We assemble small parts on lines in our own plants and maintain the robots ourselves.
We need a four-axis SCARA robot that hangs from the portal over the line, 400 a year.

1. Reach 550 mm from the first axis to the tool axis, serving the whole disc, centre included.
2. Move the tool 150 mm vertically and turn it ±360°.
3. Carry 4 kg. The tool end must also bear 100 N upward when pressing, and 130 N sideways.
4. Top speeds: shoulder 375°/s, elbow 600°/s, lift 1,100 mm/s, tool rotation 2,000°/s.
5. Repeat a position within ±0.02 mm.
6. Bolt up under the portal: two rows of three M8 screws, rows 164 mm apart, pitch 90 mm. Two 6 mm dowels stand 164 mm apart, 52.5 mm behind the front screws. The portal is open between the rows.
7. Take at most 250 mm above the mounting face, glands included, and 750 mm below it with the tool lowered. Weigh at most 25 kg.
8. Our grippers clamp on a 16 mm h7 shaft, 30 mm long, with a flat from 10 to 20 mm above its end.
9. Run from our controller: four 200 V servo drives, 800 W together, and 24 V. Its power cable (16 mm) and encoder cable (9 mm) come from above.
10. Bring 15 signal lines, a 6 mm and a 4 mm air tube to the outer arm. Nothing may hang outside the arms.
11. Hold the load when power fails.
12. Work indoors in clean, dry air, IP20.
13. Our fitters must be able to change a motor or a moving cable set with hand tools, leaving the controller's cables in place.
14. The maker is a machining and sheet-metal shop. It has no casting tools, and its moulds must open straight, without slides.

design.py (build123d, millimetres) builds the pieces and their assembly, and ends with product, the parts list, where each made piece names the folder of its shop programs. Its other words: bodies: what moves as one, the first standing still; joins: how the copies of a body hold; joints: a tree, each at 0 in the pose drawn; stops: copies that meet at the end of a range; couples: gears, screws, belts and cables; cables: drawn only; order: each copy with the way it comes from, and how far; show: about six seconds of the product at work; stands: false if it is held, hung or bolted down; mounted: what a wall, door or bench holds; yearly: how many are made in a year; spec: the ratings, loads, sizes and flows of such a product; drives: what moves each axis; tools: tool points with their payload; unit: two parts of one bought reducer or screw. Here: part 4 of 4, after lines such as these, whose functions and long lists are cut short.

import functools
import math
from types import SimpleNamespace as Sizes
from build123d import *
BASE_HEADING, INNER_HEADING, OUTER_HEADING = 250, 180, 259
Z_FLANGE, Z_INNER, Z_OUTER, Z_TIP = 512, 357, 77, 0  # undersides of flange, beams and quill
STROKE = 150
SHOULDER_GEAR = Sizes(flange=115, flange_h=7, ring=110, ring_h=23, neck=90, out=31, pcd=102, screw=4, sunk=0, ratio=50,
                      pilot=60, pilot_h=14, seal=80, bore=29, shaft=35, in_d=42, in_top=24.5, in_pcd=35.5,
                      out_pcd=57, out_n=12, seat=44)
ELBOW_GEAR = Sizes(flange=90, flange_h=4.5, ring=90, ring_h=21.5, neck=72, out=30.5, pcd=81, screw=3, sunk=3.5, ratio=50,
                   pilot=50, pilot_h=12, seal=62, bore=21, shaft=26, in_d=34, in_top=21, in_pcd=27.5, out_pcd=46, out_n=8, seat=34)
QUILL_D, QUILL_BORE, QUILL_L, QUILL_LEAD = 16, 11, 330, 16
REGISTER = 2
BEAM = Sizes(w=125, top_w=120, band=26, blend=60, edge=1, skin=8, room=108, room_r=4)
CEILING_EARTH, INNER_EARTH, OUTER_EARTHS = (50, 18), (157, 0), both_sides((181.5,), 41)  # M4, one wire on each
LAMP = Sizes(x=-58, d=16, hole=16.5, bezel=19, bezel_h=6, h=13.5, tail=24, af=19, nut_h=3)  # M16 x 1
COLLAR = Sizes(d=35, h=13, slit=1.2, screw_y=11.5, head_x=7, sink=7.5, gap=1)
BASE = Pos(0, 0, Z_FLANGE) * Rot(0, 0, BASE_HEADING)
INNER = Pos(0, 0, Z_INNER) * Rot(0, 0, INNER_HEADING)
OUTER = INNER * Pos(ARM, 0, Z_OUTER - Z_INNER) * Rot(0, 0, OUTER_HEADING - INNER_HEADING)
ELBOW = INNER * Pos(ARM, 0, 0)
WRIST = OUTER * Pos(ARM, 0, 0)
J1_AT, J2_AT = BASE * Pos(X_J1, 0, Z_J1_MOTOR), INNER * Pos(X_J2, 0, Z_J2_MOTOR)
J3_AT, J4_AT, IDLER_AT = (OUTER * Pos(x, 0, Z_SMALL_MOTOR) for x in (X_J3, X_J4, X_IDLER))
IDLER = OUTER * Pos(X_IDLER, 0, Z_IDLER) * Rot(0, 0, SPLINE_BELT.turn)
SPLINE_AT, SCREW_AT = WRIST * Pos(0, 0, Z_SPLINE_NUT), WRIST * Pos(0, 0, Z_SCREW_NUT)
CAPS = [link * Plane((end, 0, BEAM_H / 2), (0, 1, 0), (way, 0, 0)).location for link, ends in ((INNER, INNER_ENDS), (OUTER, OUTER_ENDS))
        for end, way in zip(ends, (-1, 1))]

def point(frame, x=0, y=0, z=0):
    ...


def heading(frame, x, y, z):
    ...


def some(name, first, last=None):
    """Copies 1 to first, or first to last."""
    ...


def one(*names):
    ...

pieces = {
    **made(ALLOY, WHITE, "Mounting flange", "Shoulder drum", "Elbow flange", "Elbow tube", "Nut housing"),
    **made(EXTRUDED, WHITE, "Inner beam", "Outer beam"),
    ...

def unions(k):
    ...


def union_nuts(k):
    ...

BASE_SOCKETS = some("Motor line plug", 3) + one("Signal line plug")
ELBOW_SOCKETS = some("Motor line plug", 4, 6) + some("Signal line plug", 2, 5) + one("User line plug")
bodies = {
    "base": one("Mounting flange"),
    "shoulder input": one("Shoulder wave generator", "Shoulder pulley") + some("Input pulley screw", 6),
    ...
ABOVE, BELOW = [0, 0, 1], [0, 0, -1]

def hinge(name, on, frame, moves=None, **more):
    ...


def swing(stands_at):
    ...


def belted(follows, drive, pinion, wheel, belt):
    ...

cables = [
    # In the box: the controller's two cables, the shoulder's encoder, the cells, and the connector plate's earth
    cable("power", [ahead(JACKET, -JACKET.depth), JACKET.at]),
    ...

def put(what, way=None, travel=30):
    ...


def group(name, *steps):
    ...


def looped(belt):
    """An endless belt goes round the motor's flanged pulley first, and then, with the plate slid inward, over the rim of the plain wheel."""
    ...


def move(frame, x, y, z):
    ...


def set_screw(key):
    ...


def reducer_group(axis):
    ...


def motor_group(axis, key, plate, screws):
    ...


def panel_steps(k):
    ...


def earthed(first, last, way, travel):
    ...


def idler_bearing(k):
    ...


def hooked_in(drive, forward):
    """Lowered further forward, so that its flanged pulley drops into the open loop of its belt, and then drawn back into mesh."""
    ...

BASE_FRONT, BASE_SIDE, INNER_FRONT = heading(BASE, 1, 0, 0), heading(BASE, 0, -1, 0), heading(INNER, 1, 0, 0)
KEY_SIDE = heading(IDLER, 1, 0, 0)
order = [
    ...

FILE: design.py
    # The shoulder harness, made and tested on a bench, is laid into the inner beam before the motor shuts the window
    group("inner arm", put("Inner beam-1"), put(one("Zero pin", "Servo lamp"), BELOW, 70),
          {"put": one("Lamp nut"), "path": [[0, 0, LAMP.tail - BEAM.skin + 1], move(INNER, -35, 0, 0)]},
          reducer_group("Elbow"), put("@Elbow reducer", BELOW), put(some("Elbow reducer screw", 12), BELOW, 45),
          put("Elbow pulley-1", ABOVE, 50), put(some("Input pulley screw", 7, 12), ABOVE, 55),
          *[{"put": [f"Beam cable clip-{k}", f"Beam clip liner-{k}"], "path": [move(INNER, 42, 0, 0), move(INNER, 0, -side * 35, 0), [0, 0, 60]]}
            for k, side in ((1, 1), (2, -1))],
          put(some("Beam clip screw", 2), ABOVE, 65), *earthed(5, 5, ABOVE, 30),
          {"put": ["Earth terminal-4"], "path": [[0, 0, -10], move(INNER, -CEILING_EARTH[0], -CEILING_EARTH[1], 0), [0, 0, -60]]},
          put("Earth plain washer-1", BELOW, 65), put("Earth washer-4", BELOW, 65), put("Earth screw-4", BELOW, 65),
          motor_group("Elbow", "J2", "Large motor plate-2", some("Large motor screw", 5, 8)), put("@Elbow drive", ABOVE, 40), looped("Elbow belt"),
          put(some("Large plate washer", 5, 8), ABOVE, 80), put(some("Large plate screw", 5, 8), ABOVE, 90),
          group("elbow clip", put("Clip bracket-1"), put("Clinch nut M5-2", heading(INNER, -1, 0, 0), 40),
                put(unions(3), ABOVE), put(union_nuts(3) + ELBOW_SOCKETS, BELOW)),
          {"put": ["@elbow clip"], "path": [[0, 0, 20], move(INNER, 100, 0, 0)]}, put(some("Bracket screw", 5, 6), ABOVE, 90)),
    # Its plugs are drawn up the sleeve one by one as the arm is offered; the clip is shut with J1 at zero, before the box goes on
    put("@inner arm", BELOW, 90), put(some("Beam washer", 8), BELOW, 80), put(some("Beam screw", 8), BELOW, 80),
    put(one("Shoulder cable clip", "Shoulder clip liner"), BASE_FRONT, 60), put("Clip screw-1", BASE_FRONT, 60),
    *earthed(1, 3, ABOVE, 130),
    group("box top", put("Box top-1"), put(some("Clinch nut M4", 4), BELOW)),
    group("box", put("Box half-1"), put("Box half-2", heading(BASE, -1, -1, 0), 60), put("@box top", ABOVE)),
    put("@box", ABOVE, 170), put(some("Box screw", 10), ABOVE, 180),
    group("connector plate", put("Connector plate-1"), put(one("Power gland", "Encoder gland"), ABOVE),
          put(one("Power gland nut", "Encoder gland nut") + ["Earth terminal-8"], BELOW), *panel_steps(1),
          put("Earth washer-8", BELOW), put("Earth stud-1", BELOW), put("Earth nut-1", ABOVE)),
    put("@connector plate", ABOVE), put(some("Connector plate screw", 4), ABOVE, 50),

    # The elbow flange goes on its tube with the zero line 135 degrees clockwise from the dowel, seen from above
    put("Elbow sleeve-1", BELOW, 95),
    group("elbow column", put("Elbow tube-1"), put("Beam dowel-2", BELOW), put("Elbow flange-1", ABOVE), put(some("Tube screw", 8), ABOVE, 40)),
    put("@elbow column", BELOW), put(some("Elbow flange screw", 8), BELOW, 210),  # a 200 long driver, up the tube

    # The spline belt slides in from the beam's end on its pulley; the roll belt is hung on the idler before that goes in
    group("outer arm", put("Outer beam-1"),
          put(one("Spline nut ring", "Spline nut"), ABOVE, 95), put(some("Spline ring screw", 6), ABOVE, 65),
          group("spline wheel", put("Spline pulley-1"), put("Spline belt-1", ABOVE)),
          {"put": ["@spline wheel"], "path": [[0, 0, REGISTER + 1], move(OUTER, 190, 0, 0)]}, put(some("Spline pulley screw", 6), ABOVE, 55),
          group("idler spindle", put("Idler shaft-1"), idler_bearing(1), put(one("Shaft spacer", "Bearing spacer"), ABOVE, 50),
                idler_bearing(2), put("Shaft circlip-1", ABOVE)),
          group("idler", put("Idler housing-1"), put("@idler spindle", ABOVE, 90),
                put("Small motor plate-2", BELOW, 60), put(some("Small motor screw", 3, 4), ABOVE, 55),
                put("Brake seat-1", ABOVE), put("Brake key-1", KEY_SIDE, 50), put(one("Idler brake", "Idler brake disc"), ABOVE),
                put(some("Idler brake screw", 3), ABOVE, 45),
                put("Idler key-2", KEY_SIDE, 50), put("Idler wheel-1", BELOW, 55), set_screw("wheel"), put("Idler key-1", KEY_SIDE, 50),
                put("Idler pinion-1", BELOW, 35), set_screw("pinion"), put("Roll belt-1", BELOW, 45)),
          hooked_in("@idler", 15),
          motor_group("Roll", "J4", "Small motor plate-3", some("Small motor screw", 5, 6)), hooked_in("@Roll drive", 4),
          motor_group("Lift", "J3", "Small motor plate-1", some("Small motor screw", 2)), put("@Lift drive", ABOVE, 60), looped("Lift belt"),
          group("quill", put(one("Quill", "Ball nut", "Ball nut ring")), put("Nut bracket-1", BELOW, 150), put(some("Ball nut ring screw", 6), ABOVE, 200),
                put("Lift pulley-1", BELOW, 135), put(some("Lift pulley screw", 6), BELOW, 140),
                put("Stop collar-2", ABOVE), put("Collar screw-2", heading(OUTER, 1, 0, 0))),
          put("@quill", ABOVE, 250), put(some("Nut bracket screw", 4) + some("Small plate washer", 12), ABOVE, 210),
          put(some("Small plate screw", 12), ABOVE, 210),
          put("Nut housing-1", BELOW, 85), put(some("Nut housing screw", 4), BELOW, 90), put("Stop collar-1", BELOW, 50),
          put("Collar screw-1", heading(OUTER, 1, 0, 0), 50),
          # The elbow harness is fed down the two ways, slim plugs first, and tied
          put("Tie bracket-1", ABOVE, 80), put(some("Bracket screw", 7, 8), ABOVE, 80), {"put": some("Cable tie", 2), "in_place": "tied"},
          *earthed(6, 7, ABOVE, 120)),
    # Its plugs are drawn up the tube and the sleeve, the largest first and the air tubes last; the clip is shut with J2 at zero
    put("@outer arm", BELOW), put(some("Beam washer", 9, 16), BELOW, 80), put(some("Beam screw", 9, 16), BELOW, 80),
    put(one("Elbow cable clip", "Elbow clip liner"), INNER_FRONT, 70), put("Clip screw-2", INNER_FRONT, 70),

    {"put": one("Outer cover"), "path": [[0, 0, 80], move(OUTER, 35, 0, 0), [0, 0, 120]]},
    put(some("Outer cover screw", 2), ABOVE, 215), put(some("Outer cover screw", 3, 4), ABOVE, 130),
    group("user panel", put("User panel-1"), put("Panel stud-1", ABOVE), *panel_steps(2), put("Brake release button-1", ABOVE), put("Button nut-1", BELOW),
          put("Earth terminal-9", BELOW), put("Earth washer-9", BELOW), put("Earth nut-2", BELOW)),
    {"put": ["@user panel"], "path": [[0, 0, 25], move(OUTER, 0, 130, 0)]}, put(some("User panel screw", 4), ABOVE),
    put("Elbow cover-1", ABOVE, 80), put(some("Elbow cover screw", 4), ABOVE, 95),
    put(some("Access plate", 2), BELOW), put(some("Access plate screw", 8), BELOW),
    *[step for k, cap_at in enumerate(CAPS)
      for step in (put(f"End cap-{k + 1}", heading(cap_at, 0, 0, 1)), put(some("End cap screw", 4 * k + 1, 4 * k + 4), heading(cap_at, 0, 0, 1)))],
]

LIFT = [COLLAR.gap - STROKE, COLLAR.gap]  # from collar to collar; the controller keeps 1 clear of each
product = {
    "name": "Ceiling-mounted SCARA robot",
    "yearly": 400,
    "pieces": pieces,
    "bodies": bodies,
    "joins": [["Box half-1", "Box half-2", "weld"], ["Box top-1", "Box half-1", "weld"], ["Box top-1", "Box half-2", "weld"],
              *[[nut, "Box top-1", "press"] for nut in some("Clinch nut M4", 4)],
              *[[insert, "Harness bracket-1", "press"] for insert in some("Board standoff", 4) + some("Clinch nut M3", 2)],
              ["Clinch nut M5-1", "Plug bracket-1", "press"], ["Clinch nut M5-2", "Clip bracket-1", "press"],
              ["Panel stud-1", "User panel-1", "press"], ["Beam dowel-1", "Shoulder drum-1", "press"],
              ["Beam dowel-2", "Elbow tube-1", "press"], ["Zero pin-1", "Inner beam-1", "press"],
              *[[ring_copy, "Idler shaft-1", "press"] for ring_copy in some("Idler bearing inner", 2)],
              *[[collar, "Quill-1", "clamp"] for collar in some("Stop collar", 2)],
              *[[cell, "Cell holder-1", "snap"] for cell in some("Backup cell", 2)],
              *[[plug, "Plug bracket-1", "snap"] for plug in BASE_SOCKETS], *[[plug, "Clip bracket-1", "snap"] for plug in ELBOW_SOCKETS],
              *[[tie, "Tie bracket-1", "tie"] for tie in some("Cable tie", 2)]],

    "joints": [
        hinge("shoulder", "base", BASE * Pos(0, 0, -SHOULDER_GEAR.ring_h / 2), "inner arm", range=swing(INNER_HEADING - BASE_HEADING)),
        hinge("elbow", "inner arm", ELBOW * Pos(0, 0, -ELBOW_GEAR.ring_h / 2), "outer arm", range=swing(OUTER_HEADING - INNER_HEADING)),
        hinge("roll", "outer arm", SPLINE_AT, "spline nut", range=[-360, 360]),
        {"name": "lift", "type": "slide", "on": "spline nut", "moves": "quill", "at": point(SPLINE_AT), "axis": ABOVE, "range": LIFT},
        hinge("shoulder input", "base", BASE), hinge("shoulder rotor", "base", J1_AT),
        hinge("elbow input", "inner arm", ELBOW), hinge("elbow rotor", "inner arm", J2_AT),
        hinge("ball nut", "outer arm", SCREW_AT), hinge("lift rotor", "outer arm", J3_AT),
        hinge("idler", "outer arm", IDLER), hinge("roll rotor", "outer arm", J4_AT)],
    "stops": [{"joint": "lift", "at": LIFT[0], "between": ["Stop collar-2", "Ball nut-1"]},
              {"joint": "lift", "at": LIFT[1], "between": ["Stop collar-1", "Nut housing-1"]}],
    "couples": [
        {"follows": "shoulder input", "drive": "shoulder", "ratio": SHOULDER_GEAR.ratio + 1,
         "between": one("Shoulder wave generator", "Shoulder reducer output"), "unit": True},
        belted("shoulder rotor", "shoulder input", "Shoulder motor pulley", "Shoulder pulley", "Shoulder belt"),
        {"follows": "elbow input", "drive": "elbow", "ratio": ELBOW_GEAR.ratio + 1,
         "between": one("Elbow wave generator", "Elbow reducer output"), "unit": True},
        belted("elbow rotor", "elbow input", "Elbow motor pulley", "Elbow pulley", "Elbow belt"),
        {"follows": "ball nut", "drive": "lift", "ratio": -360 / QUILL_LEAD, "between": one("Ball nut", "Quill"), "unit": True},
        belted("lift rotor", "ball nut", "Lift motor pulley", "Lift pulley", "Lift belt"),
        belted("idler", "roll", "Idler pinion", "Spline pulley", "Spline belt"),
        belted("roll rotor", "idler", "Roll motor pulley", "Idler wheel", "Roll belt")],
    # Rated and peak are the lesser of the motor through its gearing and what reducer or belt bears. Each speed is that axis' own top speed:
    # with a payload, or with both arms swinging, the controller slows the move to 3 g at the tool and to the reducers' peak and tilting moments
    "drives": [
        {"joint": "shoulder", "by": one("Shoulder motor", "Shoulder rotor"), "rated": 39, "peak": 98, "speed": 375},
        {"joint": "elbow", "by": one("Elbow motor", "Elbow rotor"), "rated": 19, "peak": 56, "speed": 600},
        {"joint": "lift", "by": one("Lift motor", "Lift rotor"), "rated": 125, "peak": 380, "speed": 1100, "brake": True, "with": "roll"},
        {"joint": "roll", "by": one("Roll motor", "Roll rotor"), "rated": 3.5, "peak": 8.5, "speed": 2000, "brake": True}],  # braked at the idler
    "tools": [{"on": "Quill-1", "at": point(WRIST, 0, 0, Z_TIP - Z_OUTER), "payload_kg": 4}],
    "cables": cables,
    "order": order,
    "show": [
        {"move": {"shoulder": 45, "elbow": -70, "roll": 90}, "seconds": 1},
        {"move": {"lift": -140}, "seconds": 0.5},
        {"move": {"lift": 0}, "seconds": 0.5},
        {"move": {"shoulder": 130, "elbow": -290, "roll": -180}, "seconds": 1.5},
        {"move": {"lift": -140}, "seconds": 0.5},
        {"move": {"lift": 0}, "seconds": 0.5},
        {"move": {"shoulder": 0, "elbow": 0, "roll": 0}, "seconds": 1.5}],
    "stands": False,
    "mounted": ["Mounting flange-1"],
    "spec": {"grams": 20000, "ip": 20, "volts": 200, "watts": 800,
             "loads": [{"on": "Quill-1", "newtons": 100, "way": ABOVE},  # pressing a part home
                       {"on": "Quill-1", "newtons": 130, "way": heading(OUTER, 0, 1, 0), "at": point(WRIST, 0, 0, Z_TIP - Z_OUTER)}]},  # the payload at 3 g
}
